**Hand-over note: feed axis motor**

I visited a builder of milling machines who sells through dealers. He needs an AC servo motor for a belt-driven feed axis, complete with its toothed pulley: 2,000 a year.

- **Output:** 7 N m continuous at stall, 21 N m for up to 10 % of the time, and 4,000 rpm, from a 300 V DC drive.
- **Mounting:** spigot 130 j6 and 165 mm bolt circle as on IEC 60072 flange FF165, but with four 11 mm holes, bolted from the motor's side. The shaft end is 24 x 50 mm with an 8 mm key, as dealers also fit other hubs.
- **Belt:** pitch L (9.525 mm), 38 mm wide. The axis ratio fixes 14 teeth. It pulls 600 N in steady work and 1,000 N at peak torque, with 150 N along the shaft towards the motor. Bearings should last 12,000 hours.
- **Room:** 400 mm behind the mounting face, cable gland included; 145 mm above the shaft axis and 85 mm to the other sides. One fitter lifts it, so 17 kg at most.
- **Connections:** his cables come from behind. They fit a seven-pin VG 95234 shell 24 and a MIL-C-26482 14-19 receptacle. The drive wants 2.5 V per 1,000 rpm, commutation signals and an overheating contact. The control reads 2,500 lines a turn through a separate screened cable.
- **Surroundings:** coolant mist, air up to 40 °C, no fan, IP64.
- **Service:** a dealer must be able to change the position encoder with the motor mounted and the belt on.
- **Cost:** 700 euros at the works.

We are motor winders with a machine shop. Tooling has to pay for itself within 6,000 motors. Only one of our fitters can set sensor timing on the bench, and he can't do 2,000 a year.

**Design reasoning**

**What belt and drive ask for**

At 14 teeth the pitch radius is 14 x 9.525 / 2π = 21.2 mm, so peak torque means 21 / 0.0212 = 990 N at the belt. This agrees with the 1,000 N in the brief.

The 300 V supply limits the winding. At 4,000 rpm (419 rad/s) a torque constant of 0.6 N m/A already generates 250 V. That leaves about 50 V to drive current, so I aim there.

**Torque inside 400 mm**

The length limit decides the magnets. Ferrite is cheaper, but even at its full remanence of about 0.4 T it needs a stack of 70 x 0.7 / 0.4 = 122 mm. The motor would then end 408 mm behind the mounting face. Samarium-cobalt gives about 0.7 T in the gap, and a 70 mm stack is enough.

Nine coils of 28 turns make three phases of 84 turns. The torque constant is 2 x 84 x 0.7 T x 0.070 m x 0.072 m = 0.59 N m/A, so 7 N m takes 12 A and 21 N m takes 36 A.

The rotor has six poles in two rows of magnets, 3.2 mm thick. The rows stand 10 degrees apart, half a slot, against cogging. A 0.3 mm glass band holds the magnets and leaves 0.5 mm of running clearance. At full speed each 27 g magnet pulls outward with 0.027 x 0.0336 x 419² = 160 N, which puts about 15 MPa in the band.

**A body in three lengths**

One extrusion from flange to end plate would be 311 mm long and have no cross wall. The rear bearing would need a carrier inside it, and the speed sensor's board would be wired and trimmed 132 mm down a tube. I divide the body instead:

- **Stator housing:** finned 6063 extrusion, 109 mm.
- **Middle housing:** A356 casting, 82 mm, with the rear bearing and the sensor seats.
- **Rear cover:** plain 6063 extrusion, 120 mm.

Cost and tooling settle the finned part. Drawn from a die along its length, a casting would need draft in the fins: 1 degree over 109 mm takes 3.8 mm from a 3.9 mm groove. Pulling the fins sideways needs four slides. An extrusion die gives them with neither.

All three lengths share a 140 mm square outline with a recess at each corner. The recess root lies 13 mm from the mounting bolt's axis, which is room for a socket from behind.

The stator is shrunk in with up to 0.18 mm, at least 0.145 mm in the largest bore. The aluminium gains 0.00137 mm per kelvin on the steel, so the grip lasts to about 125 °C. Two pins in a notch hold the angle if that grip is ever lost.

**Shaft and bearings**

Mid-belt lies 44 mm in front of the front bearing, and the bearings are 129.5 mm apart. The front one sees 1.34 times the belt pull: 805 N in steady work and 1,340 N at peak. With peak pull for 10 % of the time the mean is 890 N. A 6205 rated at 14 kN lasts (14,000 / 890)³ million turns, or about 16,000 hours at 4,000 rpm. The 150 N along the shaft is under a fifth of the radial load and doesn't shorten this.

A steel ring clamps this bearing into the flange, so it also takes the 150 N along the shaft. The rear 6004 slides against a wave spring, because shaft and aluminium body grow unequally as they warm. Bending at the 25 mm front seat is 32 x 44,300 / (π x 25³) = 29 MPa. Tripled for the shoulder's notch it is 87 MPa, against over 300 MPa in fatigue for 42CrMo4.

The pulley sits on a parallel key. An end screw clamps it through the seal collar against the front bearing's inner ring, so a dealer can change it.

**Timing that nobody sets**

A sensor ring turned to the best signal would need our one bench fitter for every motor. I build the timing into the parts:

- **Standing side:** pins join stack to housing, one dowel joins housing to middle housing, and another locates the speed sensor's ear.
- **Turning side:** ribs on the rotor sheets place the magnets, and a tab keys the sheets to the shaft. A flat in line with that keyway sets the sensor's rotor.

Commutation signals could come from the encoder. Then every encoder change by a dealer would lose the timing. They come instead from three Hall sensors in a brushless tachogenerator, which also gives the speed voltage through a small board.

**An encoder that a dealer can reach**

The 58 mm encoder stands behind the tachogenerator on a cup-shaped bracket, joined by a bellows coupling. With the end plate off, its three clamps face the fitter. A 25 mm inspection plate on the side covers an 18 mm hole, through which a straight key reaches the coupling's rear clamp screw, once the shaft is turned to bring it round. Belt and flange stay untouched.

**Cables from behind, mist kept out**

Receptacles standing upright on the frame would need their own 25 mm, a plug and a cable bend, all within the 75 mm above it. A terminal box turns them to the rear. Its seam slopes at 27 degrees, so the rear wall is tall enough for both receptacles and the front stays low for the fitter's hands. Inside are a stud board for the phases, an earth lug on bare metal, and keyed plugs for the sensor and overheating leads. The encoder's screened cable leaves through its own gland.

O-rings seal the housing joints. Sponge gaskets squeezed to metal stops seal the box and end plate. A 30 mm FKM lip seal runs on a C45 collar at π x 0.030 x 4,000 / 60 = 6.3 m/s; the collar's hardening isn't in the model yet.

**Tools that 6,000 motors can pay for**

Flange and middle housing have thick walls and are gravity die cast, since their dies cost less than pressure dies. The thin box halves and the bracket are pressure die cast in A380. Stator and rotor sheets run to 280,000 a year each and justify progressive dies. Flat covers are laser cut without tools. Bearings, tachogenerator, encoder, coupling, receptacles, seals and magnets are bought.

**Order of assembly**

The wound stator drops into its housing at 180 °C, and the middle housing follows. The rotor, already carrying flange and bearings, enters from the front. Tachogenerator and board are fitted and the speed voltage is trimmed. Then come coupling, bracket, encoder, cover, end plate and box, and the pulley last.

**Check against the brief**

- **7 and 21 N m:** to be tested. The currents are calculated; the continuous rating depends on cooling through frame and flange, with 12² x 0.78 ohm = 110 W in the winding, in 40 °C air. Peaks for 10 % of the time alone make 0.1 x 36² x 0.78 = 100 W, so the torque between them has to be asked.
- **4,000 rpm on 300 V:** met by calculation, at 250 V generated. The torque left at that speed is to be tested.
- **Flange, shaft end, key:** met: spigot 130 j6, four 11 mm holes on 165 mm, shaft 24 x 50 mm, key 8 mm.
- **Belt:** pulley met, with 14 teeth and 41.5 mm between the rims for 38 mm. An ordinary L belt this wide is rated at about 390 N (ISO 5295); the machine builder must name one for 990 N.
- **Bearing life:** met by calculation, 16,000 hours against 12,000. Grease life is to be tested.
- **Room:** met, with 356 of 400 mm behind the face, 128 of 145 mm above the axis and 75 of 85 mm at the widest side, over the inspection screws.
- **Mass:** met, 15 of 17 kg.
- **Receptacles and signals:** both shells, overheating contact and 2,500 lines met. The speed board's circuit isn't in the model yet, and has to be designed for its 2.5 V and to pass on the Hall signals.
- **IP64:** to be tested.
- **Encoder change:** met only if tools may reach beyond the room given, which leaves 70 mm behind the open cover and 15 mm beside it. The machine builder must say.
- **Cost and tooling payback:** not costed; quotes are needed before release. The extruded housings, gravity dies and laser-cut covers serve both aims.
- **Sensor timing:** no setting step. The drawn plays add up to under 1 degree (3 electrical); the kit's own error must be added and held against the drive's limit.

The lip seal runs fast and hot: its maker has to confirm its life on grease, or it must change. Weak spots that I accept: the speed board can be trimmed again only with the encoder bracket off. The shrunk-in stator is no field repair. The cover's walls, 13 mm at mid-face, are heavier than their load needs, which the mass limit allows.

design.py (build123d, millimetres) builds the pieces and their assembly, and ends with product, the parts list, where each made piece names the folder of its shop programs. Its other words: bodies: what moves as one, the first standing still; joins: how the copies of a body hold; joints: a tree, each at 0 in the pose drawn; cables: drawn only; order: each copy with the way it comes from, and how far; show: about six seconds of the product at work; stands: false if it is held, hung or bolted down; mounted: what a wall, door or bench holds; part_of: the larger machine; in_place: wound, tied or threaded where it sits; carries: the load of its use; yearly: how many are made in a year; spec: the ratings, loads, sizes and flows of such a product; drives: what moves each axis; tools: tool points with their payload. Part 1 of 3:

FILE: design.py
"""FAS 2-060-040 brushless servomotor: 7 N m, 4000 rpm, with tachogenerator, encoder and timing pulley."""

import math

from build123d import *


# The shaft lies along x, and the mounting face is x = 0. A piece on the axis is built along its own z,
# which points to the pulley; its own x points to the far side and its own y points up.

# ---- Frame
FRAME = 140
HALF = FRAME / 2
FLAT = 84  # width of each side between the corner recesses
FLANK_ANGLE, RECESS_R, EDGE_R = 14, 13, 1
FLANGE_T, HOUSING_L, MIDDLE_L, COVER_L, END_T = 19, 109, 82, 120, 3
GASKET_T, GASKET_GAP = 0.8, 0.65  # small rubber gaskets, free and squeezed
FOAM_T, FOAM_GAP = 1.5, 1  # large gaskets are cellular rubber, squeezed until metal meets metal
X_HOUSING = -FLANGE_T
X_MIDDLE = X_HOUSING - HOUSING_L
X_COVER = X_MIDDLE - MIDDLE_L
X_END = X_COVER - COVER_L
LEAD = 0.5  # lead-in chamfers
CAST_DRAFT, CAST_R, RIB_R = 2, 3, 1.5
CLEARANCE = {3: 3.4, 4: 4.5, 5: 5.5, 6: 6.6}
COUNTERBORE = {4: 8, 6: 11}
PITCH = {3: 0.5, 4: 0.7, 5: 0.8, 6: 1}

# ---- The three housing joints: spigot, greased O-ring and one screw circle
REGISTER_D, FRONT_REGISTER_D = 120, 118  # the front one is smaller, so that it is bored in one chucking with the stator's seat
REGISTER_L, SPIGOT_L, SPIGOT_PLAY, SPIGOT_WALL = 8, 7, 0.05, 4.5
SPIGOT_BORE, FLANGE_ROOM_D = REGISTER_D - 2 * SPIGOT_WALL, FRONT_REGISTER_D - 2 * SPIGOT_WALL
COVER_PLAY = 0.15  # the cover carries no bearing, and slides on freely
RING_CORD, RING_GROOVE, RING_DEPTH, RING_AT = 2, 2.8, 1.65, 3.6  # a ring is squeezed 17 % and stretched 1.5 %
RING_RAMP, RING_RAMP_L = 0.8, 2.2  # a lead-in of 20 degrees, whose mouth is 0.9 wider than the ring
SCREW_R, SET_A, SET_B = 71, 30, 60  # two sets of four screws, one in each lobe of a corner
HOUSING_THREAD, COVER_THREAD, END_THREAD = 15, 12, 9
DOWEL_D, DOWEL_L, DOWEL_HOLE = 4, 12, 7
DOWEL_SEAT = 3.98  # reamed under size, so that an m6 pin stays tight in hot aluminium
DOWEL_CLEARANCE = 4.2  # in flange and middle housing: the spigot centres them, and the dowel only clocks them

# ---- Flange: IEC 60072 FF165, spigot 130 j6, four holes of 11 on a circle of 165
FLANGE_R, MOUNT_PCD, MOUNT_HOLE, MOUNT_CHAMFER = 13, 165, 11, 13.5
PILOT_D, PILOT_H, PILOT_BORE = 130, 3, 110
FLANGE_WEB, FLANGE_HUB_D, RIBS, RIB_T = 8, 74, 8, 4
FLANGE_CBORE = 6.5
FACE_RECESS = 1  # inside the pilot, face and seal lie behind the shaft's shoulder, so that no hub can rub
SEAL_D, SEAL_W, FLANGE_NECK = 42, 6, 34  # lip seal 30 x 42 x 6
FRONT_BEARING = (25, 52, 15, 33.6)  # 6205: bore, outside, width, inner ring
REAR_BEARING = (20, 42, 12, 27)  # 6004
X_FRONT_BEARING, X_REAR_BEARING = -25, -153  # their rear faces
BEARING_NIP, BEARING_RELIEF = 0.25, 46  # the clamp ring nips even a bearing that is 0.12 under width
CLAMP_RING_D, CLAMP_RING_T, CLAMP_SCREWS, CLAMP_SCREW_R, CLAMP_CBORE = 74, 6, 6, 31.5, 6.5  # screws at 1 N m
SCREW_SEAL = (4.5, 7, 1)  # these screws pass the shaft seal, so each has a bonded washer

# ---- Finned housing
GROOVES, GROOVE_PITCH, GROOVE_W, GROOVE_ROOT, GROOVE_DEPTH = 9, 5.4, 3.9, 2.6, 5
SIDE_GROOVE_AT, SIDE_GROOVE_W, SIDE_GROOVE_DEPTH = 33, 4.2, 2.5
HOUSING_BORE = 116  # as extruded

# ---- Stator: 18 slots, nine coils of 28 turns, three phases in star
SHRINK_FIT = 0.18  # the housing gains 0.00137 a kelvin on the stack: 0.145, the least in an H7 bore, grips up to 125 C
STATOR_D, STATOR_BORE, STACK_L, SHEET_T = REGISTER_D + SHRINK_FIT, 72, 70, 0.5
SHEETS = round(STACK_L / SHEET_T)
X_STACK = -48  # its front face
X_CORE = X_STACK - STACK_L / 2
STACK_PLAY = 0.5  # the stack lies against a shoulder, and the middle housing's long spigot stops it from behind
STOP_SPIGOT_L = X_STACK - STACK_L - STACK_PLAY - X_MIDDLE
PIN_ANGLE, PIN_PITCH, NOTCH_W, NOTCH_FLOOR = -45, 50, 4.1, 57.2  # two pins in the lower far recess key the stack by a notch in its back
SLOTS, SLOT_MOUTH, SLOT_NECK, SLOT_TOP, SLOT_FLOOR, TOOTH_W, SLOT_R = 18, 2.4, 37, 38, 50, 6.4, 2
LINER_T, LINER_OUT, WEDGE_T, WEDGE_LAP = 0.25, 3, 0.35, 3.5  # the wedge is a channel, whose legs lap the liner
COIL_SPAN, TURN_IN, TURN_OUT, TURN_W, TURN_FROM, TURN_TO = 3, 41.6, 50, 4.7, 7, 22  # the end turns keep 2 from the frame
TURN_OVER, LEG_W, LEG_L, LEG_RISE = 3, 3.6, 5, 1  # degrees that an end turn runs past its slot, and the leg that rises to it
PAPER_T, PAPER_FOOT, PAPER_FLANK = 0.25, (8, 52), (28, 67)  # phase paper under and beside each end turn, in degrees from the coil's first slot
BINDING_FROM, BINDING_W = 8, 10  # glass tape round each winding head
SWITCH_H, SWITCH_ANGLE = 3.5, 20  # a thermal switch on one coil of each phase

# ---- Rotor: six poles of surface magnets under a glass band
POLES, CORE_D, CORE_BORE, CORE_HOLE, CORE_HOLE_R = 6, 64, 28, 11, 23
MAGNET_T, MAGNET_ARC, MAGNET_ROWS, BAND_T, BALANCE_T = 3.2, 50, 2, 0.3, 3
ROTOR_D = CORE_D + 2 * MAGNET_T
ROW_SKEW = 180 / SLOTS  # half a slot between the two rows of magnets cancels the cogging
POLE_RIB_W, POLE_RIB_H = 5.4, 0.8  # ribs on the core place each magnet within 0.1
TAB_W, TAB_SEAT, TAB_PLAY = 4, 12.6, 0.03  # a tab in the core's bore lies in a keyway of the shaft, under a north pole

# ---- Shaft: end 24 x 50 to IEC 60072, key DIN 6885 A 8 x 7 x 40
SHAFT_D, SHAFT_L = 24, 50  # ground to j6, +0.009 -0.004; the end screw draws the pulley's H7 bore on
SHAFT_PLAY, BEARING_GRIP, CORE_GRIP, KEY_GRIP = 0.02, 0.01, 0.05, 0.02  # the key is tight in its P9 seat
KEY_W, KEY_H, KEY_L, KEY_DEPTH, KEY_AT, HUB_KEYWAY = 8, 7, 40, 4, 25, 3.3
END_SCREW_THREAD = 18
FRONT_SHOULDER_D, REAR_SHOULDER_D, COLLAR_D = 32, 25, 30
CLIP_D, CLIP_T, CLIP_GROOVE = 19, 1.2, 1.3  # circlip DIN 471 20 x 1.2
X_SPACER, SPACER_L, TACHO_SEAT_D, TACHO_ROTOR_L = -157, 9, 15, 22
X_NUT = X_SPACER - SPACER_L - TACHO_ROTOR_L
TACHO_FLAT = 6.5  # in line with both keyways: it sets the tacho's poles to the motor's
NUT_D, NUT_PITCH, NUT_H, NUT_THREAD = 12, 1, 6, 8
TAIL_D, X_TAIL = 8, -222

# ---- Pulley: 14 teeth for a belt of pitch L, 9.525 (ISO 5294)
TEETH, PULLEY_D, PULLEY_ROOT, TIP_R, ROOT_R = 14, 41.7, 36.4, 1.2, 0.7
MODULE, TOOTH_ANGLE, TOOTH_THINNING = 3, 25, 1.5  # a stock hob cuts the grooves, with 0.2 of play at the belt's flanks
PULLEY_L, PULLEY_FROM, PULLEY_TO, RIM_SEAT = 51, 6, 47.5, 35
RIM_D, RIM_T, RIM_FLARE, RIM_GRIP = 44.5, 1.5, 0.5, 0.04  # the rims are pressed on a knurl
WASHER_D, WASHER_T, WASHER_FACE = 35, 4.5, 28

# ---- Middle housing, from its front face
WALL_FROM, WALL_TO = -24, -32
HUB_D, HUB_END, HUB_NECK, SPRING_ROOM = 56, -12, 34, 2
TACHO_HUB_D, TACHO_HUB_END, TACHO_RELIEF = 75, -53, 52
REAR_ROOM_D, BRACKET_D, BRACKET_SEAT, BOSS_D, BOSS_R = 105, 108, -85, 11, 48.5
BOSS_ANGLES = (45, 135, 225, 325)  # one is out of step: the bracket fits only with a window at the inspection plate
PAD_W, PAD_LAND = 86, 4  # the box's pad is a little wider than the other flats
BELLY_DRAFT = 1  # the outside is cast to size, and the die parts along the underside
TIE_CBORE = 30

# ---- Feedback
TACHO_D, TACHO_BORE, TACHO_L, TACHO_TURNS = 56, 30, 14, 6
SYNCHRO_RIM, CLAMP_OFFSET = 3, 4  # rim under a clamp, and the clamp's screw beyond that rim
CLAMP_BODY, CLAMP_LIP, CLAMP_H = 7.6, 12, 5.4
SENSOR_SCREW_R, SENSOR_THREAD = TACHO_D / 2 + CLAMP_OFFSET, 7
X_TACHO_HUB = X_MIDDLE + TACHO_HUB_END
X_TACHO = X_TACHO_HUB - SYNCHRO_RIM
EAR_ANGLE, EAR_W, EAR_T, EAR_REACH = 90, 9, 2.5, 36  # a forked ear on a dowel sets the Hall sensors to the winding
PILLAR_L, BOARD_D, BOARD_BORE, BOARD_T, BOARD_HOLE = 15, 74, 16, 1.6, 3.2
DRIVER_HOLE = 6  # the tacho's clamps are reached through the board
X_BOARD = X_TACHO_HUB - PILLAR_L
BRACKET_L, BRACKET_T, CUP_D, CUP_WALL, CUP_R = 27, 4, 84, 3.5, 1.5
WINDOW_W, WINDOW_FROM, WINDOW_R = 28, 30.5, 6.5
X_BRACKET = X_MIDDLE + BRACKET_SEAT
X_ENCODER = X_BRACKET - BRACKET_L
ENCODER_D, ENCODER_L, ENCODER_PILOT, ENCODER_SHAFT = 58, 46, 50, 6  # synchro flange 58
ENCODER_SCREW_R = ENCODER_D / 2 + CLAMP_OFFSET
COUPLING_D, COUPLING_L = 20, 22

# ---- Rear cover
COVER_BORE, END_RECESS = 114, 124
COVER_PORT = 5.8  # ISO 273 coarse for M5, since the ports stay as extruded
POCKET_LIP, POCKET_L, POCKET_EDGE, POCKET_FLOOR, POCKET_ANGLE, POCKET_R = 4.5, 28.5, 21.5, 44, 35, 26
X_WINDOW, WINDOW_D = -224.5, 18  # a straight key reaches the clamp screw on the encoder's shaft
INSPECTION_W, INSPECTION_T, INSPECTION_PITCH, INSPECTION_THREAD = 25, 1.5, 19.5, 7
ENCODER_CABLE = 5.5
GLAND_HOLE, GLAND_AT = 12.2, (4, -12)

# ---- Plates on the near side of the middle housing: middle and height above the axis
X_PLATES, PLATE_L, PLATE_T, PLATE_R = -168, 58, 0.5, 2.5
RATING_H, RATING_AT, SUPPLIER_H, SUPPLIER_AT = 35, -6.7, 12, 17.3
RIVET_D, RIVET_L, RIVET_HOLE, RIVET_X, RIVET_Y = 2, 5, 2.2, 52, 28

# ---- Terminal box, from the middle of its underside; it is split on a slant
X_BOX, BOX_L, BOX_W, BOX_H, BOX_R, BOX_WALL, BOX_FLOOR = -165, 89, 82, 57, 3, 2.5, 3
Z_BOX = FRAME + FOAM_GAP
SEAM_H, SEAM_ANGLE = 26.5, 27
BEAD_L, BEAD_W, BEAD_T, BEAD_R = 92.4, 85.4, 2.2, 4
DRAFT_OUT, DRAFT_IN = 1, 1.5
LUG_Y, LUG_R, LUG_CONE, LID_LUG_H, BASE_LUG_H = 45.5, 7, 29, 4.5, 6
BOX_SCREW_X, BOX_SCREW_Y, BOX_THREAD = 28, 24, 9
STOP_R, STOP_HOLE = 3.3, 8  # a stop round each screw sets the squeeze of the box's two gaskets
LEAD_HOLES = POWER_WAY, SIGNAL_WAY = (21, 0, 14), (-24, -5, 20)  # x, y and diameter; each passes its lead's plug
POWER_GROMMET_L, SIGNAL_GROMMET_L = 17, 21.5  # they stand through the housing's wall, past its inner edge
GROMMET_WALL, GROMMET_GRIP, GROMMET_COLLAR, GROMMET_H = 0.8, 0.4, 1.5, 5.5  # the collar lines the box's floor
EARTH_AT, EARTH_WINDOW = (-16, 20), 13  # the earth screw sits in the housing's bare pad, under a window in the floor
EARTH_LUG_T, EARTH_LUG_KNEE, EARTH_LUG_H, EARTH_BARREL, SPRING_WASHER_T = 0.8, 4.7, 12, 4.6, 0.5
TOOTHED_WASHER = (4.3, 8, 0.5)  # it bites through the paint, and so bonds base and lid to the frame
FLOOR_HOLES = [*[(x, y, d + 2 * (GROMMET_COLLAR + LEAD)) for x, y, d in LEAD_HOLES], (*EARTH_AT, EARTH_WINDOW)]
TACHO_PLUG, TACHO_PLUG_AT = (22, 8.3, 12.9), (17, -33.3)  # plug and socket in the tacho's lead
SWITCH_PLUG, SWITCH_PLUG_AT = (16, 6.9, 8.3), (24, -15)  # and in the thermal switches' leads
TERMINAL_L, TERMINAL_W, TERMINAL_H, STUD_PITCH = 58, 16, 10, 12
# Receptacles: middle (y, z), the pad's face (x), flange, hole pitch, flange thickness, barrel, its length, rear shell
POWER = dict(at=(16.5, 26.4), face=-49.8, flange=44.5, pitch=34.9, t=4, barrel=40.9, length=21, shell=35.3)  # VG 95234 shell 24
SIGNAL = dict(at=(-22, 30.6), face=-52, flange=28.6, pitch=23, t=1.6, barrel=22.2, length=12, shell=20.9)  # MIL-C-26482 shell 14
SHELL_PLAY, PAD_DRAFT = 1.3, 2  # the cored holes clear the shells by 0.7 or more at their narrow ends

ON_BASE = (Align.CENTER, Align.CENTER, Align.MIN)
HANGING = (Align.CENTER, Align.CENTER, Align.MAX)


def tan(angle):
    return math.tan(math.radians(angle))


def polar(radius, angle):
    return radius * math.cos(math.radians(angle)), radius * math.sin(math.radians(angle))


def circle_of(radius, count, start=0):
    return [polar(radius, start + 360 * k / count) for k in range(count)]


def corners(width, height):
    return [(sx * width / 2, sy * height / 2) for sx, sy in ((1, 1), (-1, 1), (-1, -1), (1, -1))]


def at_height(points, z):
    return [(x, y, z) for x, y in points]


def outline(points, plane=Plane.XY):
    """A closed outline; a third number rounds that corner."""
    with BuildSketch(plane) as sketch:
        with BuildLine():
            Polyline(*[p[:2] for p in points], close=True)
        make_face()
        for x, y, radius in (p for p in points if len(p) == 3):
            fillet(sketch.vertices().sort_by_distance((x, y, 0))[0], radius)
    return sketch.sketch


def section(points):
    """Half the section of a round feature, as (radius, z)."""
    return outline(points, Plane.XZ)


def bore_section(contour):
    """The section of a bore, from the contour of its wall."""
    return section([(0, contour[0][1]), *contour, (0, contour[-1][1])])


def drill_depth(size, thread):
    """A blind tapped hole is drilled two and a half pitches deeper than its thread."""
    return thread + 2.5 * PITCH[size]


def tapped_section(size, thread):
    core, depth = (size - PITCH[size]) / 2, drill_depth(size, thread)
    return section([(0, 0), (size / 2, 0), (size / 2, -thread), (core, -thread), (core, -depth), (0, -depth - core / tan(59))])


def tapped_hole(size, thread):
    """A blind tapped hole that runs down from z = 0."""
    with BuildPart() as hole:
        revolve(tapped_section(size, thread), Axis.Z)
    return hole.part


def blind_hole(diameter, depth):
    with BuildPart() as hole:
        revolve(section([(0, 0), (diameter / 2, 0), (diameter / 2, -depth), (0, -depth - diameter / 2 / tan(59))]), Axis.Z)
    return hole.part


def rear_face(z):
    """A face that looks away from the pulley; x is kept, y is turned over."""
    return Plane(origin=(0, 0, z), x_dir=(1, 0, 0), z_dir=(0, 0, -1))


def from_rear(points):
    return [(x, -y) for x, y in points]


TOP_FACE = Plane(origin=(0, HALF, 0), x_dir=(0, 0, 1), z_dir=(0, 1, 0))  # along the axis, and to the far side
NEAR_FACE = Plane(origin=(-HALF, 0, 0), x_dir=(0, 0, 1), z_dir=(-1, 0, 0))  # along the axis, and up
SEAM = Plane(origin=(0, 0, 0), x_dir=(1, 0, -tan(SEAM_ANGLE)), z_dir=(tan(SEAM_ANGLE), 0, 1))

# ---- Hole patterns
SCREWS_A, SCREWS_B = circle_of(SCREW_R, 4, SET_A), circle_of(SCREW_R, 4, SET_B)
FRONT_DOWEL, REAR_DOWEL = SCREWS_B[3], SCREWS_A[3]
MOUNT_HOLES = circle_of(MOUNT_PCD / 2, 4, 45)
CLAMP_HOLES = circle_of(CLAMP_SCREW_R, CLAMP_SCREWS)
BRACKET_HOLES = [polar(BOSS_R, angle) for angle in BOSS_ANGLES]
TACHO_DOWEL = polar(SENSOR_SCREW_R, EAR_ANGLE)
PILLAR_HOLES, TACHO_CLAMPS = circle_of(SENSOR_SCREW_R, 3), circle_of(SENSOR_SCREW_R, 3, 60)
ENCODER_CLAMPS = circle_of(ENCODER_SCREW_R, 3)
BOX_SCREWS = corners(2 * BOX_SCREW_X, 2 * BOX_SCREW_Y)
TERMINAL_SCREWS = [(0, -BOX_SCREW_Y), (0, BOX_SCREW_Y)]
LUGS = [(0, -LUG_Y), (0, LUG_Y)]
INSPECTION_SCREWS = corners(INSPECTION_PITCH, INSPECTION_PITCH)
RATING_RIVETS, SUPPLIER_RIVETS = corners(RIVET_X, RIVET_Y), [(-RIVET_X / 2, 0), (RIVET_X / 2, 0)]
RIVETS = [(X_PLATES + x, RATING_AT + y) for x, y in RATING_RIVETS] + [(X_PLATES + x, SUPPLIER_AT + y) for x, y in SUPPLIER_RIVETS]


# ---------------------------------------------------------------- Housings
RECESS_CORNER = FLAT / 2 + (HALF - FLAT / 2) * tan(FLANK_ANGLE) / (1 + tan(FLANK_ANGLE))
RECESS_ROOT = math.hypot(RECESS_CORNER, RECESS_CORNER) + RECESS_R / math.cos(math.radians(45 - FLANK_ANGLE)) - RECESS_R
PIN_FACE = Plane(origin=(*polar(RECESS_ROOT, PIN_ANGLE), 0), x_dir=(0, 0, 1), z_dir=(*polar(1, PIN_ANGLE), 0))
STACK_PINS = [(X_CORE - X_HOUSING + side * PIN_PITCH / 2, 0) for side in (-1, 1)]


def body_outline():
    """The square section with a recess at each corner, which gives a key room at the mounting bolts."""
    corner = [(HALF, FLAT / 2, EDGE_R), (RECESS_CORNER, RECESS_CORNER, RECESS_R), (FLAT / 2, HALF, EDGE_R)]
    points = []
    for _ in range(4):
        points += corner
        corner = [(-y, x, r) for x, y, r in corner]
    return outline(points)


def spigot_contour(face, way, register=REGISTER_D, length=SPIGOT_L, play=SPIGOT_PLAY):
    """The outside of a spigot, from its end back to the face that it stands on."""
    r, end = (register - play) / 2, face + way * length
    return [(r - LEAD, end), (r, end - way * LEAD), (r, face)]


def ring_groove(face, way, register=REGISTER_D, **spigot):
    """The diameter of a spigot's O-ring groove, and its two walls."""
    return register - 2 * RING_DEPTH, sorted(face + way * (RING_AT + side * RING_GROOVE / 2) for side in (-1, 1))


def spigot_section(face, way, **spigot):
    """A spigot with its O-ring groove."""
    tip, edge, root = spigot_contour(face, way, **spigot)
    floor, walls = ring_groove(face, way, **spigot)
    far, near = walls[::-way]
    groove = [(root[0], far), (floor / 2, far), (floor / 2, near), (root[0], near)]
    return section([(0, face), (0, tip[1]), tip, edge, *groove, root])


def register_contour(face, way, depth, bore, register=REGISTER_D):
    """The bore that takes a spigot, with a long lead-in for its O-ring."""
    r = register / 2
    return [(r + RING_RAMP, face), (r, face + way * RING_RAMP_L), (r, face + way * depth), (bore / 2, face + way * depth)]


def ring_room(inner, outer, mouth, floor):
    """A cast hollow between a hub and a wall, with draft and rounded roots."""
    lean = abs(mouth - floor) * tan(CAST_DRAFT)
    return [(inner, mouth), (inner + lean, floor, CAST_R), (outer - lean, floor, CAST_R), (outer, mouth)]


FLANGE_SPIGOT = dict(face=-FLANGE_T, way=-1, register=FRONT_REGISTER_D)
FLANGE_END = -FLANGE_T - SPIGOT_L
SEAL_FLOOR = -FACE_RECESS - SEAL_W
FLANGE_HUB_END = X_FRONT_BEARING + BEARING_NIP
BEARING_FLOOR = X_FRONT_BEARING + FRONT_BEARING[2]
PILOT_CONTOUR = [(PILOT_D / 2 - 2 * LEAD, PILOT_H), (PILOT_D / 2, PILOT_H - 2 * LEAD), (PILOT_D / 2, 0)]
SEAL_CONTOUR = [(PILOT_BORE / 2 + LEAD, PILOT_H), (PILOT_BORE / 2, PILOT_H - LEAD), (PILOT_BORE / 2, -FACE_RECESS), (SEAL_D / 2 + LEAD, -FACE_RECESS),
                (SEAL_D / 2, -FACE_RECESS - 2 * LEAD), (SEAL_D / 2, SEAL_FLOOR), (FLANGE_NECK / 2, SEAL_FLOOR), (FLANGE_NECK / 2, BEARING_FLOOR + 1)]
FRONT_SEAT_CONTOUR = [(FRONT_BEARING[1] / 2 + LEAD, FLANGE_HUB_END), (FRONT_BEARING[1] / 2, FLANGE_HUB_END + LEAD), (FRONT_BEARING[1] / 2, BEARING_FLOOR),
                      (BEARING_RELIEF / 2, BEARING_FLOOR), (BEARING_RELIEF / 2, BEARING_FLOOR + 1), (FLANGE_NECK / 2, BEARING_FLOOR + 1)]


def flange_room(stock=0):
    """The ribbed hollow behind the flange's web. stock: what the casting has over the spigot's end."""
    with BuildPart() as room:
        revolve(section(ring_room(FLANGE_HUB_D / 2, FLANGE_ROOM_D / 2, FLANGE_END - stock, -FLANGE_WEB)), Axis.Z)
        with BuildSketch(Plane.XY.offset(-FLANGE_T)):
            with PolarLocations((FLANGE_HUB_D + FLANGE_ROOM_D) / 4, RIBS, 180 / RIBS):
                Rectangle((FLANGE_ROOM_D - FLANGE_HUB_D) / 2 + RIB_T, RIB_T)
        extrude(amount=FLANGE_T - FLANGE_WEB, taper=-CAST_DRAFT, mode=Mode.SUBTRACT)
        ribs = room.faces().filter_by(lambda face: face.geom_type not in (GeomType.CONE, GeomType.TORUS))
        fillet(set(ribs.filter_by_position(Axis.Z, -FLANGE_T - 1, -FLANGE_WEB - 1).edges()), RIB_R)
    return room.part


def make_flange():
    with BuildPart() as flange:
        with BuildSketch():
            RectangleRounded(FRAME, FRAME, FLANGE_R)
        extrude(amount=-FLANGE_T)
        revolve(bore_section(PILOT_CONTOUR), Axis.Z)
        revolve(spigot_section(**FLANGE_SPIGOT), Axis.Z)
        add(flange_room(), mode=Mode.SUBTRACT)
        with Locations((0, 0, FLANGE_HUB_END)):
            Cylinder(FLANGE_HUB_D / 2 + 1, FLANGE_HUB_END - FLANGE_END, align=HANGING, mode=Mode.SUBTRACT)
        revolve(bore_section(SEAL_CONTOUR), Axis.Z, mode=Mode.SUBTRACT)
        revolve(bore_section(FRONT_SEAT_CONTOUR), Axis.Z, mode=Mode.SUBTRACT)
        with Locations(*SCREWS_A):
            CounterBoreHole(CLEARANCE[6] / 2, COUNTERBORE[6] / 2, FLANGE_CBORE)
        with Locations(*CLAMP_HOLES):
            CounterBoreHole(CLEARANCE[4] / 2, COUNTERBORE[4] / 2, CLAMP_CBORE)
        with Locations(rear_face(-FLANGE_T)):
            with Locations(*MOUNT_HOLES):
                CounterSinkHole(MOUNT_HOLE / 2, MOUNT_CHAMFER / 2, counter_sink_angle=90)
            with Locations(*from_rear([FRONT_DOWEL])):
                add(blind_hole(DOWEL_CLEARANCE, DOWEL_HOLE), mode=Mode.SUBTRACT)
    return flange.part


def fin_groove(width, root, depth):
    """A groove that runs in from x = 0, with leaning flanks and a round floor."""
    return outline([(0, width / 2), (-depth, root / 2, root / 2 - 0.1), (-depth, -root / 2, root / 2 - 0.1), (0, -width / 2)])


def housing_section():
    with BuildSketch() as profile:
        add(body_outline())
        with PolarLocations(HALF, 4):
            with GridLocations(0, GROOVE_PITCH, 1, GROOVES):
                add(fin_groove(GROOVE_W, GROOVE_ROOT, GROOVE_DEPTH), mode=Mode.SUBTRACT)
            with GridLocations(0, 2 * SIDE_GROOVE_AT, 1, 2):
                add(fin_groove(SIDE_GROOVE_W, GROOVE_ROOT, SIDE_GROOVE_DEPTH), mode=Mode.SUBTRACT)
        Circle(HOUSING_BORE / 2, mode=Mode.SUBTRACT)
    return profile.sketch


HOUSING_FRONT = register_contour(0, -1, REGISTER_L, HOUSING_BORE, FRONT_REGISTER_D)[:2]
HOUSING_REAR = register_contour(-HOUSING_L, 1, X_STACK - X_MIDDLE, FRONT_REGISTER_D)


def make_stator_housing():
    with BuildPart() as housing:
        extrude(housing_section(), amount=HOUSING_L, dir=(0, 0, -1))
        revolve(bore_section(HOUSING_REAR + HOUSING_FRONT[::-1]), Axis.Z, mode=Mode.SUBTRACT)
        with Locations(PIN_FACE), Locations(*STACK_PINS):
            Hole(DOWEL_SEAT / 2, DOWEL_L)
        for face, screws, dowel in ((Plane.XY, SCREWS_A, [FRONT_DOWEL]), (rear_face(-HOUSING_L), from_rear(SCREWS_B), from_rear([REAR_DOWEL]))):
            with Locations(face):
                with Locations(*screws):
                    add(tapped_hole(6, HOUSING_THREAD), mode=Mode.SUBTRACT)
                with Locations(*dowel):
                    add(blind_hole(DOWEL_SEAT, DOWEL_HOLE), mode=Mode.SUBTRACT)
    return housing.part


STOP_SPIGOT, COVER_SPIGOT = dict(face=0, way=1, length=STOP_SPIGOT_L), dict(face=-MIDDLE_L, way=-1, play=COVER_PLAY)
MIDDLE_END = -MIDDLE_L - SPIGOT_L
SPRING_FLOOR = X_REAR_BEARING - SPRING_ROOM - X_MIDDLE
TACHO_FLOOR = X_TACHO + TACHO_L - X_MIDDLE
REAR_SEAT_CONTOUR = [(REAR_BEARING[1] / 2 + LEAD, HUB_END), (REAR_BEARING[1] / 2, HUB_END - 2 * LEAD), (REAR_BEARING[1] / 2, SPRING_FLOOR),
                     (HUB_NECK / 2, SPRING_FLOOR), (HUB_NECK / 2, WALL_TO)]
TACHO_SEAT_CONTOUR = [(TACHO_D / 2 + LEAD, TACHO_HUB_END), (TACHO_D / 2, TACHO_HUB_END + LEAD), (TACHO_D / 2, TACHO_FLOOR),
                      (TACHO_RELIEF / 2, TACHO_FLOOR), (TACHO_RELIEF / 2, WALL_TO), (HUB_NECK / 2, WALL_TO)]
BRACKET_SEAT_CONTOUR = [(BRACKET_D / 2 + LEAD, MIDDLE_END), (BRACKET_D / 2, MIDDLE_END + LEAD), (BRACKET_D / 2, BRACKET_SEAT)]
PAD_HOLES = [(X_BOX - X_MIDDLE + x, y) for x, y in [*BOX_SCREWS, *TERMINAL_SCREWS, EARTH_AT]]
PAD_LEADS = [(X_BOX - X_MIDDLE + x, y, d) for x, y, d in LEAD_HOLES]
RIVET_HOLES = [(x - X_MIDDLE, y) for x, y in RIVETS]
LEAD_HOLE_DEPTH = 24


def middle_outline():
    rise = HALF * tan(BELLY_DRAFT)
    with BuildSketch() as profile:
        add(body_outline())
        add(outline([(0, -HALF), (-HALF, rise - HALF), (-HALF, -HALF - 1), (HALF, -HALF - 1), (HALF, rise - HALF)]), mode=Mode.SUBTRACT)
        with Locations((0, HALF - PAD_LAND)):
            RectangleRounded(PAD_W, 2 * PAD_LAND, EDGE_R / 2)
    return profile.sketch


def front_room(stock=0):
    """The hollow for the end turns, round the bearing's hub. stock: what the casting has over the hub's face."""
    lean = (HUB_END - WALL_FROM) * tan(CAST_DRAFT)
    wall = ring_room(HUB_D / 2, SPIGOT_BORE / 2, STOP_SPIGOT_L + stock, WALL_FROM)[2:]
    return section([(0, STOP_SPIGOT_L + stock), (0, HUB_END + stock), (HUB_D / 2, HUB_END + stock), (HUB_D / 2 + lean, WALL_FROM, CAST_R), *wall])


def rear_room(stock=0):
    """The hollow round the tachogenerator's hub, with four bosses for the encoder bracket."""
    mouth, hub = MIDDLE_END - stock, TACHO_HUB_END - stock
    lean = (WALL_TO - TACHO_HUB_END) * tan(CAST_DRAFT)
    wall = ring_room(TACHO_HUB_D / 2, REAR_ROOM_D / 2, mouth, WALL_TO)[2:]
    with BuildPart() as room:
        revolve(section([(0, mouth), (0, hub), (TACHO_HUB_D / 2, hub), (TACHO_HUB_D / 2 + lean, WALL_TO, CAST_R), *wall]), Axis.Z)
        with BuildSketch(Plane.XY.offset(BRACKET_SEAT - stock)):
            for angle in BOSS_ANGLES:
                with PolarLocations(BOSS_R + BOSS_D / 2, 1, angle):
                    SlotCenterToCenter(BOSS_D, BOSS_D)
        extrude(amount=WALL_TO - BRACKET_SEAT + stock, taper=-CAST_DRAFT, mode=Mode.SUBTRACT)
        with BuildSketch(Plane.XY.offset(TACHO_HUB_END + CAST_R)):
            for angle in BOSS_ANGLES:
                with PolarLocations((TACHO_HUB_D / 2 + BOSS_R) / 2, 1, angle):
                    Rectangle(BOSS_R - TACHO_HUB_D / 2, BOSS_D)
        extrude(amount=WALL_TO - TACHO_HUB_END, taper=-CAST_DRAFT, mode=Mode.SUBTRACT)
        fillet(room.edges().filter_by(GeomType.PARABOLA), RIB_R)  # where the bosses meet the wall
    return room.part


def make_middle_housing():
    with BuildPart() as middle:
        extrude(middle_outline(), amount=MIDDLE_L, dir=(0, 0, -1))
        revolve(spigot_section(**STOP_SPIGOT), Axis.Z)
        revolve(spigot_section(**COVER_SPIGOT), Axis.Z)
        revolve(front_room(), Axis.Z, mode=Mode.SUBTRACT)
        add(rear_room(), mode=Mode.SUBTRACT)
        for contour in (REAR_SEAT_CONTOUR, TACHO_SEAT_CONTOUR, BRACKET_SEAT_CONTOUR):
            revolve(bore_section(contour), Axis.Z, mode=Mode.SUBTRACT)
        with Locations(REAR_DOWEL):
            add(blind_hole(DOWEL_CLEARANCE, DOWEL_HOLE), mode=Mode.SUBTRACT)
        with Locations(rear_face(-MIDDLE_L)):
            with Locations(*from_rear(SCREWS_B)):
                CounterBoreHole(CLEARANCE[6] / 2, COUNTERBORE[6] / 2, TIE_CBORE)
            with Locations(*from_rear(SCREWS_A)):
                add(tapped_hole(5, COVER_THREAD), mode=Mode.SUBTRACT)
        with Locations(rear_face(BRACKET_SEAT)), Locations(*from_rear(BRACKET_HOLES)):
            add(tapped_hole(4, BOX_THREAD), mode=Mode.SUBTRACT)
        with Locations(rear_face(TACHO_HUB_END)):
            with Locations(*PILLAR_HOLES, *TACHO_CLAMPS):
                add(tapped_hole(3, SENSOR_THREAD), mode=Mode.SUBTRACT)
            with Locations(*from_rear([TACHO_DOWEL])):
                add(blind_hole(DOWEL_SEAT, DOWEL_HOLE), mode=Mode.SUBTRACT)
        with Locations(TOP_FACE):
            with Locations(*PAD_HOLES):
                add(tapped_hole(4, BOX_THREAD), mode=Mode.SUBTRACT)
            for x, y, d in PAD_LEADS:
                with Locations((x, y)):
                    CounterSinkHole(d / 2, d / 2 + LEAD, LEAD_HOLE_DEPTH, 90)
        with Locations(NEAR_FACE), Locations(*RIVET_HOLES):
            add(blind_hole(RIVET_D, RIVET_L + 1), mode=Mode.SUBTRACT)
    return middle.part


def cover_section():
    """Four ports run through the extrusion: they take the cover's screws, and a long key from the rear."""
    with BuildSketch() as profile:
        add(body_outline())
        Circle(COVER_BORE / 2, mode=Mode.SUBTRACT)
        with Locations(*SCREWS_A):
            Circle(COVER_PORT / 2, mode=Mode.SUBTRACT)
    return profile.sketch


COVER_FRONT = register_contour(0, -1, REGISTER_L, COVER_BORE)
COVER_REAR = [(END_RECESS / 2, -COVER_L), (END_RECESS / 2, FOAM_GAP - COVER_L), (COVER_BORE / 2, FOAM_GAP - COVER_L)]
POCKET_RUN = 30  # how far a pocket's outline runs on past the section
POCKET_CORNER = (POCKET_FLOOR, POCKET_EDGE + (HALF - POCKET_FLOOR) * tan(POCKET_ANGLE))


def make_rear_cover():
    wall_end = (HALF + POCKET_RUN, POCKET_EDGE - POCKET_RUN * tan(POCKET_ANGLE))
    pocket = outline([wall_end, (HALF + POCKET_RUN, HALF + POCKET_RUN), (POCKET_FLOOR, HALF + POCKET_RUN), (*POCKET_CORNER, POCKET_R)])
    with BuildPart() as cover:
        extrude(cover_section(), amount=COVER_L, dir=(0, 0, -1))
        revolve(bore_section(COVER_FRONT), Axis.Z, mode=Mode.SUBTRACT)
        revolve(bore_section(COVER_REAR), Axis.Z, mode=Mode.SUBTRACT)
        for turn in range(0, 360, 90):
            with BuildSketch(Plane.XY.offset(-POCKET_LIP)):
                add(pocket, rotation=turn)
            extrude(amount=POCKET_L, dir=(0, 0, -1), mode=Mode.SUBTRACT)
        with Locations(rear_face(-COVER_L)), Locations(*from_rear(SCREWS_B)):
            add(tapped_hole(4, END_THREAD), mode=Mode.SUBTRACT)
        with Locations(NEAR_FACE), Locations((X_WINDOW - X_COVER, 0)):
            Hole(WINDOW_D / 2, LEAD_HOLE_DEPTH)
            with Locations(*INSPECTION_SCREWS):
                add(tapped_hole(3, INSPECTION_THREAD), mode=Mode.SUBTRACT)
    return cover.part


def make_end_plate():
    with BuildPart() as plate:
        extrude(body_outline(), amount=END_T, dir=(0, 0, 1))
        with Locations(*SCREWS_B):
            Hole(CLEARANCE[4] / 2)
        with Locations(GLAND_AT):
            Hole(GLAND_HOLE / 2)
    return plate.part


def make_end_gasket():
    return plain_ring(COVER_BORE, END_RECESS - 0.5, FOAM_T)


def flat_plate(length, width, thickness, radius, holes, diameter, opening=0):
    with BuildPart() as plate:
        with BuildSketch():
            RectangleRounded(length, width, radius)
            with Locations(*holes):
                Circle(diameter / 2, mode=Mode.SUBTRACT)
            if opening:
                Circle(opening / 2, mode=Mode.SUBTRACT)
        extrude(amount=thickness)
    return plate.part


def make_inspection_plate():
    return flat_plate(INSPECTION_W, INSPECTION_W, INSPECTION_T, 1.5, INSPECTION_SCREWS, 3.2)


def make_inspection_gasket():
    return flat_plate(INSPECTION_W + 1.5, INSPECTION_W + 1.5, GASKET_T, 1.5, INSPECTION_SCREWS, 3.2, WINDOW_D)


def make_rating_plate():
    return flat_plate(PLATE_L, RATING_H, PLATE_T, PLATE_R, RATING_RIVETS, RIVET_HOLE)


def make_supplier_plate():
    return flat_plate(PLATE_L, SUPPLIER_H, PLATE_T, PLATE_R, SUPPLIER_RIVETS, RIVET_HOLE)


# ---------------------------------------------------------------- Terminal box
def box_rim(seam, way, lug_height):
    """The bead along the seam and the two screw lugs, on one side of the seam."""
    with BuildPart() as rim:
        with BuildSketch():
            RectangleRounded(BEAD_L, BEAD_W, BEAD_R)
        extrude(amount=2 * BOX_H, both=True)
        split(bisect_by=seam, keep=Keep.TOP if way > 0 else Keep.BOTTOM)
        split(bisect_by=seam.offset(way * BEAD_T), keep=Keep.BOTTOM if way > 0 else Keep.TOP)
        with Locations(seam if way > 0 else seam.reverse()), Locations(*LUGS):
            Cone(LUG_R, LUG_R - lug_height * tan(LUG_CONE), lug_height, align=ON_BASE)
    return rim.part


def box_block(floor, way, inset, draft, edge):
    """The box's outside or its room: a block with draft that opens from a floor."""
    with BuildPart() as block:
        with BuildSketch(Plane(origin=(0, 0, floor), x_dir=(1, 0, 0), z_dir=(0, 0, way))):
            RectangleRounded(BOX_L - 2 * inset, BOX_W - 2 * inset, BOX_R - inset / 2.5)
        extrude(amount=BOX_H, taper=-draft)
        fillet(block.faces().sort_by(Axis.Z)[0 if way > 0 else -1].edges(), edge)
    return block.part


BASE_SEAM = Plane(origin=(0, 0, SEAM_H), x_dir=SEAM.x_dir, z_dir=SEAM.z_dir)
LID_RISE = FOAM_GAP * math.cos(math.radians(SEAM_ANGLE))
LID_TOP = BOX_H - SEAM_H - LID_RISE


def pad_face(socket):
    """The face that a receptacle is screwed to; its z points out of the box."""
    return Plane(origin=(socket["face"], *socket["at"]), x_dir=(0, -1, 0), z_dir=(-1, 0, 0))


def base_room():
    return box_block(BOX_FLOOR, 1, BOX_WALL, DRAFT_IN, 1)


def shell_hole(socket):
    with BuildPart() as hole:
        with BuildSketch(pad_face(socket)):
            Circle((socket["shell"] + SHELL_PLAY) / 2)
        extrude(amount=socket["face"] + BOX_L / 2 - 2 * BOX_WALL, taper=DRAFT_IN)
    return hole.part


def base_casting():
    """The box's base as it leaves the die."""
    with BuildPart() as base:
        add(box_block(0, 1, 0, DRAFT_OUT, 1))
        for socket in (POWER, SIGNAL):
            with BuildSketch(pad_face(socket)):
                RectangleRounded(socket["flange"], socket["flange"], 2)
            extrude(amount=socket["face"] + BOX_L / 2 - BOX_WALL, taper=-PAD_DRAFT)
        with BuildSketch(pad_face(POWER)):  # a web closes the slit between the two pads
            with Locations((POWER["flange"] / 2, SIGNAL["at"][1] - POWER["at"][1])):
                Rectangle(10, SIGNAL["flange"] - 5)
        extrude(amount=POWER["face"] + BOX_L / 2 - BOX_WALL, taper=-PAD_DRAFT)
        split(bisect_by=BASE_SEAM, keep=Keep.BOTTOM)
        add(box_rim(BASE_SEAM, -1, BASE_LUG_H))
        for face, places in ((BASE_SEAM, LUGS), (rear_face(0), BOX_SCREWS + TERMINAL_SCREWS)):
            with Locations(face), Locations(*places):
                Cone(STOP_R + FOAM_GAP * tan(LUG_CONE), STOP_R, FOAM_GAP, align=ON_BASE)
        add(base_room(), mode=Mode.SUBTRACT)
        for socket in (POWER, SIGNAL):
            add(shell_hole(socket), mode=Mode.SUBTRACT)
    return base.part


def make_box_base():
    with BuildPart() as base:
        add(base_casting())
        with Locations(*BOX_SCREWS, *TERMINAL_SCREWS):
            Hole(CLEARANCE[4] / 2, BOX_FLOOR + 1)
        for x, y, d in FLOOR_HOLES:
            with Locations((x, y)):
                Hole(d / 2, BOX_FLOOR + 1)
        with Locations(BASE_SEAM), Locations(*LUGS):
            Hole(2, BASE_LUG_H + 1)
        for socket in (POWER, SIGNAL):
            with Locations(pad_face(socket)), Locations(*corners(socket["pitch"], socket["pitch"])):
                Hole(1.5, -socket["face"] - BOX_L / 2 + BOX_WALL + 1)
    return base.part


def lid_room():
    return box_block(LID_TOP - BOX_WALL, -1, BOX_WALL, DRAFT_IN, 1)


def lid_casting():
    with BuildPart() as lid:
        add(box_block(LID_TOP, -1, 0, DRAFT_OUT, 2.5))
        split(bisect_by=SEAM, keep=Keep.TOP)
        add(box_rim(SEAM, 1, LID_LUG_H))
        add(lid_room(), mode=Mode.SUBTRACT)
    return lid.part


def make_box_lid():
    with BuildPart() as lid:
        add(lid_casting())
        with Locations(SEAM), Locations(*LUGS):
            Hole(CLEARANCE[4] / 2, LID_LUG_H + 1)
    return lid.part


def make_lid_gasket():
    slant, web = 1 / math.cos(math.radians(SEAM_ANGLE)), 3.2
    with BuildPart() as gasket:
        with BuildSketch():
            RectangleRounded(BEAD_L * slant, BEAD_W, BEAD_R)
            RectangleRounded((BEAD_L - 2 * web) * slant, BEAD_W - 2 * web, 2, mode=Mode.SUBTRACT)
            with Locations(*LUGS):
                Circle(STOP_HOLE / 2 + web)
                Circle(STOP_HOLE / 2, mode=Mode.SUBTRACT)
        extrude(amount=FOAM_T)
    return gasket.part


def make_box_gasket():
    rear, front = 1 - BOX_L / 2, X_MIDDLE - X_BOX
    with BuildPart() as gasket:
        with BuildSketch():
            with Locations(((rear + front) / 2, 0)):
                RectangleRounded(front - rear, BOX_W - 2, BOX_R)
            with Locations(*BOX_SCREWS, *TERMINAL_SCREWS):
                Circle(STOP_HOLE / 2, mode=Mode.SUBTRACT)
            for x, y, d in FLOOR_HOLES:
                with Locations((x, y)):
                    Circle(d / 2, mode=Mode.SUBTRACT)
        extrude(amount=FOAM_T)
    return gasket.part


# ---------------------------------------------------------------- Stator
def slot_half_width(x):
    """The teeth have parallel flanks."""
    return x * tan(180 / SLOTS) - TOOTH_W / 2 / math.cos(math.radians(180 / SLOTS))


def slot_outline(top, inset=0, radius=SLOT_R):
    floor = SLOT_FLOOR - inset
    side = [(top, slot_half_width(top) - inset), (floor, slot_half_width(floor) - inset, radius - inset)]
    return outline(side + [(p[0], -p[1], *p[2:]) for p in side[::-1]])


def slot_punch():
    """A slot with its narrow mouth."""
    side = [(STATOR_BORE / 2 - 1, SLOT_MOUTH / 2), (SLOT_NECK, SLOT_MOUTH / 2), (SLOT_TOP, slot_half_width(SLOT_TOP)), (SLOT_FLOOR, slot_half_width(SLOT_FLOOR), SLOT_R)]
    return outline(side + [(p[0], -p[1], *p[2:]) for p in side[::-1]])


def stator_notch():
    return outline([(NOTCH_FLOOR, NOTCH_W / 2, LEAD), (NOTCH_FLOOR, -NOTCH_W / 2, LEAD), (STATOR_D / 2 + 1, -NOTCH_W / 2), (STATOR_D / 2 + 1, NOTCH_W / 2)])


def make_stator_lamination():
    with BuildPart() as sheet:
        with BuildSketch():
            Circle(STATOR_D / 2)
            Circle(STATOR_BORE / 2, mode=Mode.SUBTRACT)
            with PolarLocations(0, SLOTS):
                add(slot_punch(), mode=Mode.SUBTRACT)
            add(stator_notch(), rotation=PIN_ANGLE, mode=Mode.SUBTRACT)
        extrude(amount=SHEET_T)
    return sheet.part


def make_slot_liner():
    with BuildPart() as liner:
        with BuildSketch():
            add(slot_outline(SLOT_TOP))
            add(slot_outline(SLOT_NECK, LINER_T), mode=Mode.SUBTRACT)
        extrude(amount=STACK_L / 2 + LINER_OUT, both=True)
    return liner.part


def wedge_section():
    """A channel inside the liner's legs."""
    edge = [(SLOT_TOP, LINER_T), (SLOT_TOP + WEDGE_LAP, LINER_T), (SLOT_TOP + WEDGE_LAP, LINER_T + WEDGE_T), (SLOT_TOP + WEDGE_T, LINER_T + WEDGE_T)]
    side = [(x, slot_half_width(x) - inset) for x, inset in edge]
    return outline(side + [(x, -y) for x, y in side[::-1]])


def make_slot_wedge():
    with BuildPart() as wedge:
        with BuildSketch():
            add(wedge_section())
        extrude(amount=STACK_L / 2 + LINER_OUT, both=True)
    return wedge.part


COIL_ANGLE = COIL_SPAN * 360 / SLOTS


def turn_radius(angle):
    """An end turn spirals out, so that neighbours nest with room for the phase paper."""
    return TURN_IN + (TURN_OUT - TURN_IN) * (angle + TURN_OVER) / (COIL_ANGLE + 2 * TURN_OVER)


def turn_arc():
    return Edge.make_three_point_arc(*[polar(turn_radius(angle), angle) for angle in (-TURN_OVER, COIL_ANGLE / 2, COIL_ANGLE + TURN_OVER)])

def make_coil():
    """Two sides in their slots, and an end turn at each end; its wires are one bundle"""
    end, side = STACK_L / 2, slot_outline(SLOT_TOP + WEDGE_T, LINER_T) - wedge_section()
    with BuildPart() as coil:
        with BuildSketch(Plane.XY.offset(end + TURN_FROM)):
            SlotArc(turn_arc(), TURN_W)
        extrude(amount=TURN_TO - TURN_FROM, dir=(0, 0, 1))
        fillet(coil.faces().sort_by(Axis.Z)[-1].edges(), 2)
        for angle in (0, COIL_ANGLE):
            with BuildSketch():
                add(side, rotation=angle)
            extrude(amount=end + LINER_OUT, dir=(0, 0, 1))
            with BuildSketch(Plane.XY.offset(end + LINER_OUT)):
                with PolarLocations((SLOT_TOP + SLOT_FLOOR) / 2, 1, angle):
                    Rectangle(9, 6)
            for height in (TURN_FROM - LEG_RISE, TURN_FROM):
                with BuildSketch(Plane.XY.offset(end + height)):
                    with PolarLocations(turn_radius(angle), 1, angle):
                        Rectangle(LEG_W, LEG_L)
            loft(ruled=True)
        mirror(about=Plane.XY)
    return coil.part


def make_front_phase_paper():
    """Folded under an end turn, where it crosses the legs of the other two phases, and up between it and the next coil."""
    arc, foot = turn_arc(), STACK_L / 2 + TURN_FROM - PAPER_T
    inside = arc.radius - TURN_W / 2 - PAPER_T
    with BuildPart() as paper:
        for angles, width, height in ((PAPER_FOOT, TURN_W + PAPER_T, PAPER_T), (PAPER_FLANK, PAPER_T, TURN_TO - TURN_FROM + PAPER_T)):
            start, end = (Vector(*polar(turn_radius(angle), angle)) - arc.arc_center for angle in angles)
            with BuildSketch(Plane(origin=arc.arc_center, x_dir=start, z_dir=start.cross(Vector(0, 0, 1)))):
                with Locations((inside, foot)):
                    Rectangle(width, height, align=(Align.MIN, Align.MIN))
            revolve(axis=Axis(arc.arc_center, (0, 0, 1)), revolution_arc=start.get_angle(end))
    return paper.part


def make_rear_phase_paper():
    with BuildPart() as paper:
        add(make_front_phase_paper())
        mirror(about=Plane.XY, mode=Mode.REPLACE)
    return paper.part


def make_head_binding():
    return plain_ring(2 * TURN_OUT + TURN_W + 0.06, 2 * (TURN_OUT + BAND_T) + TURN_W, BINDING_W)


# ---------------------------------------------------------------- Rotor
def shaft_step(diameter, start, end, chamfer=LEAD):
    """One diameter of the shaft, entered over a chamfer."""
    way = math.copysign(1, end - start)
    return [(diameter / 2 - chamfer, start), (diameter / 2, start + way * chamfer), (diameter / 2, end)]


X_CORE_FRONT, X_CORE_REAR = X_STACK + BALANCE_T, X_STACK - STACK_L - BALANCE_T
X_REAR_SHOULDER = X_REAR_BEARING + REAR_BEARING[2]
X_TACHO_SEAT_END, X_THREAD_END = X_NUT + 2, X_NUT - NUT_THREAD
# Both contours run from an end of the shaft to its thickest step.
SHAFT_FRONT = [*shaft_step(SHAFT_D, SHAFT_L, 0, 1), *shaft_step(FRONT_BEARING[0] + BEARING_GRIP, -1, X_FRONT_BEARING)[1:],
               *shaft_step(FRONT_SHOULDER_D, X_FRONT_BEARING, X_CORE_FRONT)]
SHAFT_REAR = [*shaft_step(TAIL_D - SHAFT_PLAY, X_TAIL, X_THREAD_END), *shaft_step(NUT_D, X_THREAD_END, X_TACHO_SEAT_END, 0.8),
              *shaft_step(TACHO_SEAT_D - SHAFT_PLAY, X_TACHO_SEAT_END, X_SPACER), *shaft_step(REAR_BEARING[0] + BEARING_GRIP, X_SPACER, X_REAR_SHOULDER),
              *shaft_step(REAR_SHOULDER_D, X_REAR_SHOULDER, X_CORE_REAR - 1), *shaft_step(CORE_BORE + CORE_GRIP, X_CORE_REAR - 1, X_CORE_FRONT, 0.8),
              (FRONT_SHOULDER_D / 2, X_CORE_FRONT)]
# Grooves as (diameter, from, to): the circlip's, and the thread's relief.
SHAFT_GROOVES = [(CLIP_D, X_REAR_BEARING - CLIP_GROOVE, X_REAR_BEARING), (NUT_D - 1.6, X_NUT, X_TACHO_SEAT_END)]
TAB_WAY = (X_CORE_REAR - TAB_W, X_STACK)  # the middles of its two round ends; it is open behind
X_FLAT = X_SPACER - SPACER_L + 1


def make_shaft():
    with BuildPart() as shaft:
        revolve(bore_section(SHAFT_FRONT + SHAFT_REAR[-2::-1]), Axis.Z)
        for diameter, low, high in SHAFT_GROOVES:
            revolve(section([(diameter / 2, low), (diameter, low), (diameter, high), (diameter / 2, high)]), Axis.Z, mode=Mode.SUBTRACT)
        with BuildSketch(Plane.YZ.offset(SHAFT_D / 2 - KEY_DEPTH)):
            with Locations((0, KEY_AT)):
                SlotOverall(KEY_L, KEY_W - KEY_GRIP, rotation=90)
        extrude(amount=KEY_H, mode=Mode.SUBTRACT)
        with BuildSketch(Plane.YZ.offset(TAB_SEAT)):
            with Locations((0, sum(TAB_WAY) / 2)):
                SlotCenterToCenter(TAB_WAY[1] - TAB_WAY[0], TAB_W, rotation=90)
        extrude(amount=TAB_W, mode=Mode.SUBTRACT)
        with Locations((TACHO_FLAT, 0, X_FLAT)):
            Box(TACHO_SEAT_D, TACHO_SEAT_D, X_FLAT - X_NUT, align=(Align.MIN, Align.CENTER, Align.MAX), mode=Mode.SUBTRACT)
        with Locations((0, 0, SHAFT_L)):
            add(tapped_hole(6, END_SCREW_THREAD), mode=Mode.SUBTRACT)
    return shaft.part


def make_rotor_lamination():
    """Its poles lie half the skew beside its tab, so the second pack, turned over, gives the second row its skew."""
    with BuildPart() as sheet:
        with BuildSketch():
            Circle(CORE_D / 2)
            with PolarLocations(CORE_D / 2, POLES, ROW_SKEW / 2 + 180 / POLES):
                Rectangle(2 * POLE_RIB_H, POLE_RIB_W)
            Circle(CORE_BORE / 2, mode=Mode.SUBTRACT)
            with Locations((TAB_SEAT + 0.1, 0)):
                Rectangle(TAB_W, TAB_W - TAB_PLAY, align=(Align.MIN, Align.CENTER))
            with PolarLocations(CORE_HOLE_R, POLES, ROW_SKEW / 2):  # under the middle of each pole, where there is least flux
                Circle(CORE_HOLE / 2, mode=Mode.SUBTRACT)
        extrude(amount=SHEET_T)
    return sheet.part


def ring_contours(bore, outside, length, chamfer=LEAD):
    """Outside and inside of a plain ring with chamfered edges, each from the top down."""
    r, big = bore / 2, outside / 2
    return ([(big - chamfer, length), (big, length - chamfer), (big, chamfer), (big - chamfer, 0)],
            [(r + chamfer, length), (r, length - chamfer), (r, chamfer), (r + chamfer, 0)])


def turned_ring(outside, inside):
    with BuildPart() as ring:
        revolve(section(outside + inside[::-1]), Axis.Z)
    return ring.part


BALANCE_PLATE = ring_contours(CORE_BORE, ROTOR_D, BALANCE_T)
COLLAR = ring_contours(FRONT_BEARING[0] - 0.02, COLLAR_D, -BEARING_FLOOR)
SPACER = ring_contours(TACHO_SEAT_D, REAR_BEARING[0], SPACER_L)
END_WASHER = ([(WASHER_FACE / 2, WASHER_T), (WASHER_D / 2, WASHER_T - 1.5), (WASHER_D / 2, LEAD), (WASHER_D / 2 - LEAD, 0)],
              [(CLEARANCE[6] / 2, WASHER_T), (CLEARANCE[6] / 2, 0)])
RIM = ([(RIM_D / 2, RIM_T), (RIM_D / 2, RIM_FLARE), (PULLEY_D / 2, 0)], [(RIM_SEAT / 2, RIM_T), (RIM_SEAT / 2, 0.3), (RIM_SEAT / 2 + 0.3, 0)])
CLAMP_HEEL = SYNCHRO_RIM - 0.25  # the clamp rocks on its short heel, so that its lip bites on the thinnest rim
SENSOR_CLAMP = ([(CLAMP_LIP / 2, CLAMP_H), (CLAMP_LIP / 2, CLAMP_HEEL), (CLAMP_BODY / 2, CLAMP_HEEL), (CLAMP_BODY / 2, 0)],
                [(1.6, CLAMP_H), (1.6, 0)])


def make_balance_plate():
    return turned_ring(*BALANCE_PLATE)


def make_seal_collar():
    return turned_ring(*COLLAR)


def make_tacho_spacer():
    return turned_ring(*SPACER)


def make_end_washer():
    return turned_ring(*END_WASHER)


def make_pulley_rim():
    return turned_ring(*RIM)


def make_sensor_clamp():
    return turned_ring(*SENSOR_CLAMP)


def round_plate(outside, bore, thickness, holes, diameter):
    with BuildPart() as plate:
        Cylinder(outside / 2, thickness, align=ON_BASE)
        Hole(bore / 2)
        with Locations(*holes):
            Hole(diameter / 2)
    return plate.part


def make_bearing_clamp():
    return round_plate(CLAMP_RING_D, BEARING_RELIEF, CLAMP_RING_T, CLAMP_HOLES, 4)


def make_tacho_board():
    with BuildPart() as board:
        add(round_plate(BOARD_D, BOARD_BORE, BOARD_T, PILLAR_HOLES, BOARD_HOLE))
        with Locations(*TACHO_CLAMPS):
            Hole(DRIVER_HOLE / 2)
    return board.part


TOOTH_SHIFT = (PULLEY_ROOT / MODULE - TEETH) / 2 + 1.25
PULLEY_SEAT = RIM_SEAT + RIM_GRIP
PULLEY_NOSE = [*shaft_step(PULLEY_SEAT, PULLEY_L, PULLEY_TO), (PULLEY_D / 2, PULLEY_TO), (PULLEY_D / 2, PULLEY_FROM)]
PULLEY_HEEL = [*shaft_step(COLLAR_D, 0, PULLEY_FROM - 3), *shaft_step(PULLEY_SEAT, PULLEY_FROM - 3, PULLEY_FROM), (PULLEY_D / 2, PULLEY_FROM)]
PULLEY_BORE = ring_contours(SHAFT_D, PULLEY_D, PULLEY_L)[1]


def belt_groove():
    """One groove, with the involute flanks that ISO 5294 allows for hobbed pulleys."""
    involute = lambda a: math.tan(a) - a
    pitch_r, angle = MODULE * TEETH / 2, math.radians(TOOTH_ANGLE)
    base_r = pitch_r * math.cos(angle)
    tooth = (MODULE * (math.pi / 2 + 2 * TOOTH_SHIFT * math.tan(angle)) - TOOTH_THINNING) / (2 * pitch_r)
    half_gap = lambda r: math.degrees(math.pi / TEETH - tooth - involute(angle) + involute(math.acos(min(base_r / r, 1))))
    root, radii = PULLEY_ROOT / 2, (base_r, (base_r + pitch_r) / 2, pitch_r)
    with BuildSketch() as groove:
        with BuildLine():
            for side in (1, -1):
                ThreePointArc(*[polar(r, side * half_gap(r)) for r in radii])
                Line(polar(root, side * half_gap(root)), polar(base_r, side * half_gap(base_r)))
            for r in (root, pitch_r):
                ThreePointArc(polar(r, half_gap(r)), (r, 0), polar(r, -half_gap(r)))
        make_face()
    return groove.sketch


def pulley_teeth():
    """The tips are rounded, to clear the roots of the belt's teeth."""
    with BuildSketch() as teeth:
        Circle(PULLEY_D / 2)
        with PolarLocations(0, TEETH):
            add(belt_groove(), mode=Mode.SUBTRACT)
        fillet(teeth.vertices().filter_by(lambda corner: math.hypot(corner.X, corner.Y) > PULLEY_D / 2 - 0.01), TIP_R)
        fillet(teeth.vertices().filter_by(lambda corner: math.hypot(corner.X, corner.Y) < PULLEY_ROOT / 2 + 0.01), ROOT_R)
    return teeth.sketch


def make_pulley():
    with BuildPart() as pulley:
        revolve(bore_section(PULLEY_NOSE[:-2] + PULLEY_HEEL[-2::-1]), Axis.Z)
        with BuildSketch(Plane.XY.offset(PULLEY_FROM)):
            add(pulley_teeth())
        extrude(amount=PULLEY_TO - PULLEY_FROM, dir=(0, 0, 1))
        revolve(bore_section(PULLEY_BORE), Axis.Z, mode=Mode.SUBTRACT)
        Box(SHAFT_D / 2 + HUB_KEYWAY, KEY_W, PULLEY_L, align=(Align.MIN, Align.CENTER, Align.MIN), mode=Mode.SUBTRACT)
    return pulley.part


# ---------------------------------------------------------------- Encoder bracket
CUP_LEAN = (BRACKET_L - BRACKET_T) * tan(CAST_DRAFT)
BRACKET_RIM = shaft_step(BRACKET_D - SPIGOT_PLAY, 0, -BRACKET_T)
CUP_OUTSIDE = [(CUP_D / 2, -BRACKET_T, CUP_R), (CUP_D / 2 - CUP_LEAN, -BRACKET_L)]
CUP_INSIDE = [(CUP_D / 2 - CUP_WALL - CUP_LEAN, BRACKET_T - BRACKET_L, CUP_R), (CUP_D / 2 - CUP_WALL, 0)]
BRACKET_BORE = [(ENCODER_PILOT / 2 + LEAD, -BRACKET_L), (ENCODER_PILOT / 2, LEAD - BRACKET_L), (ENCODER_PILOT / 2, BRACKET_T - BRACKET_L)]
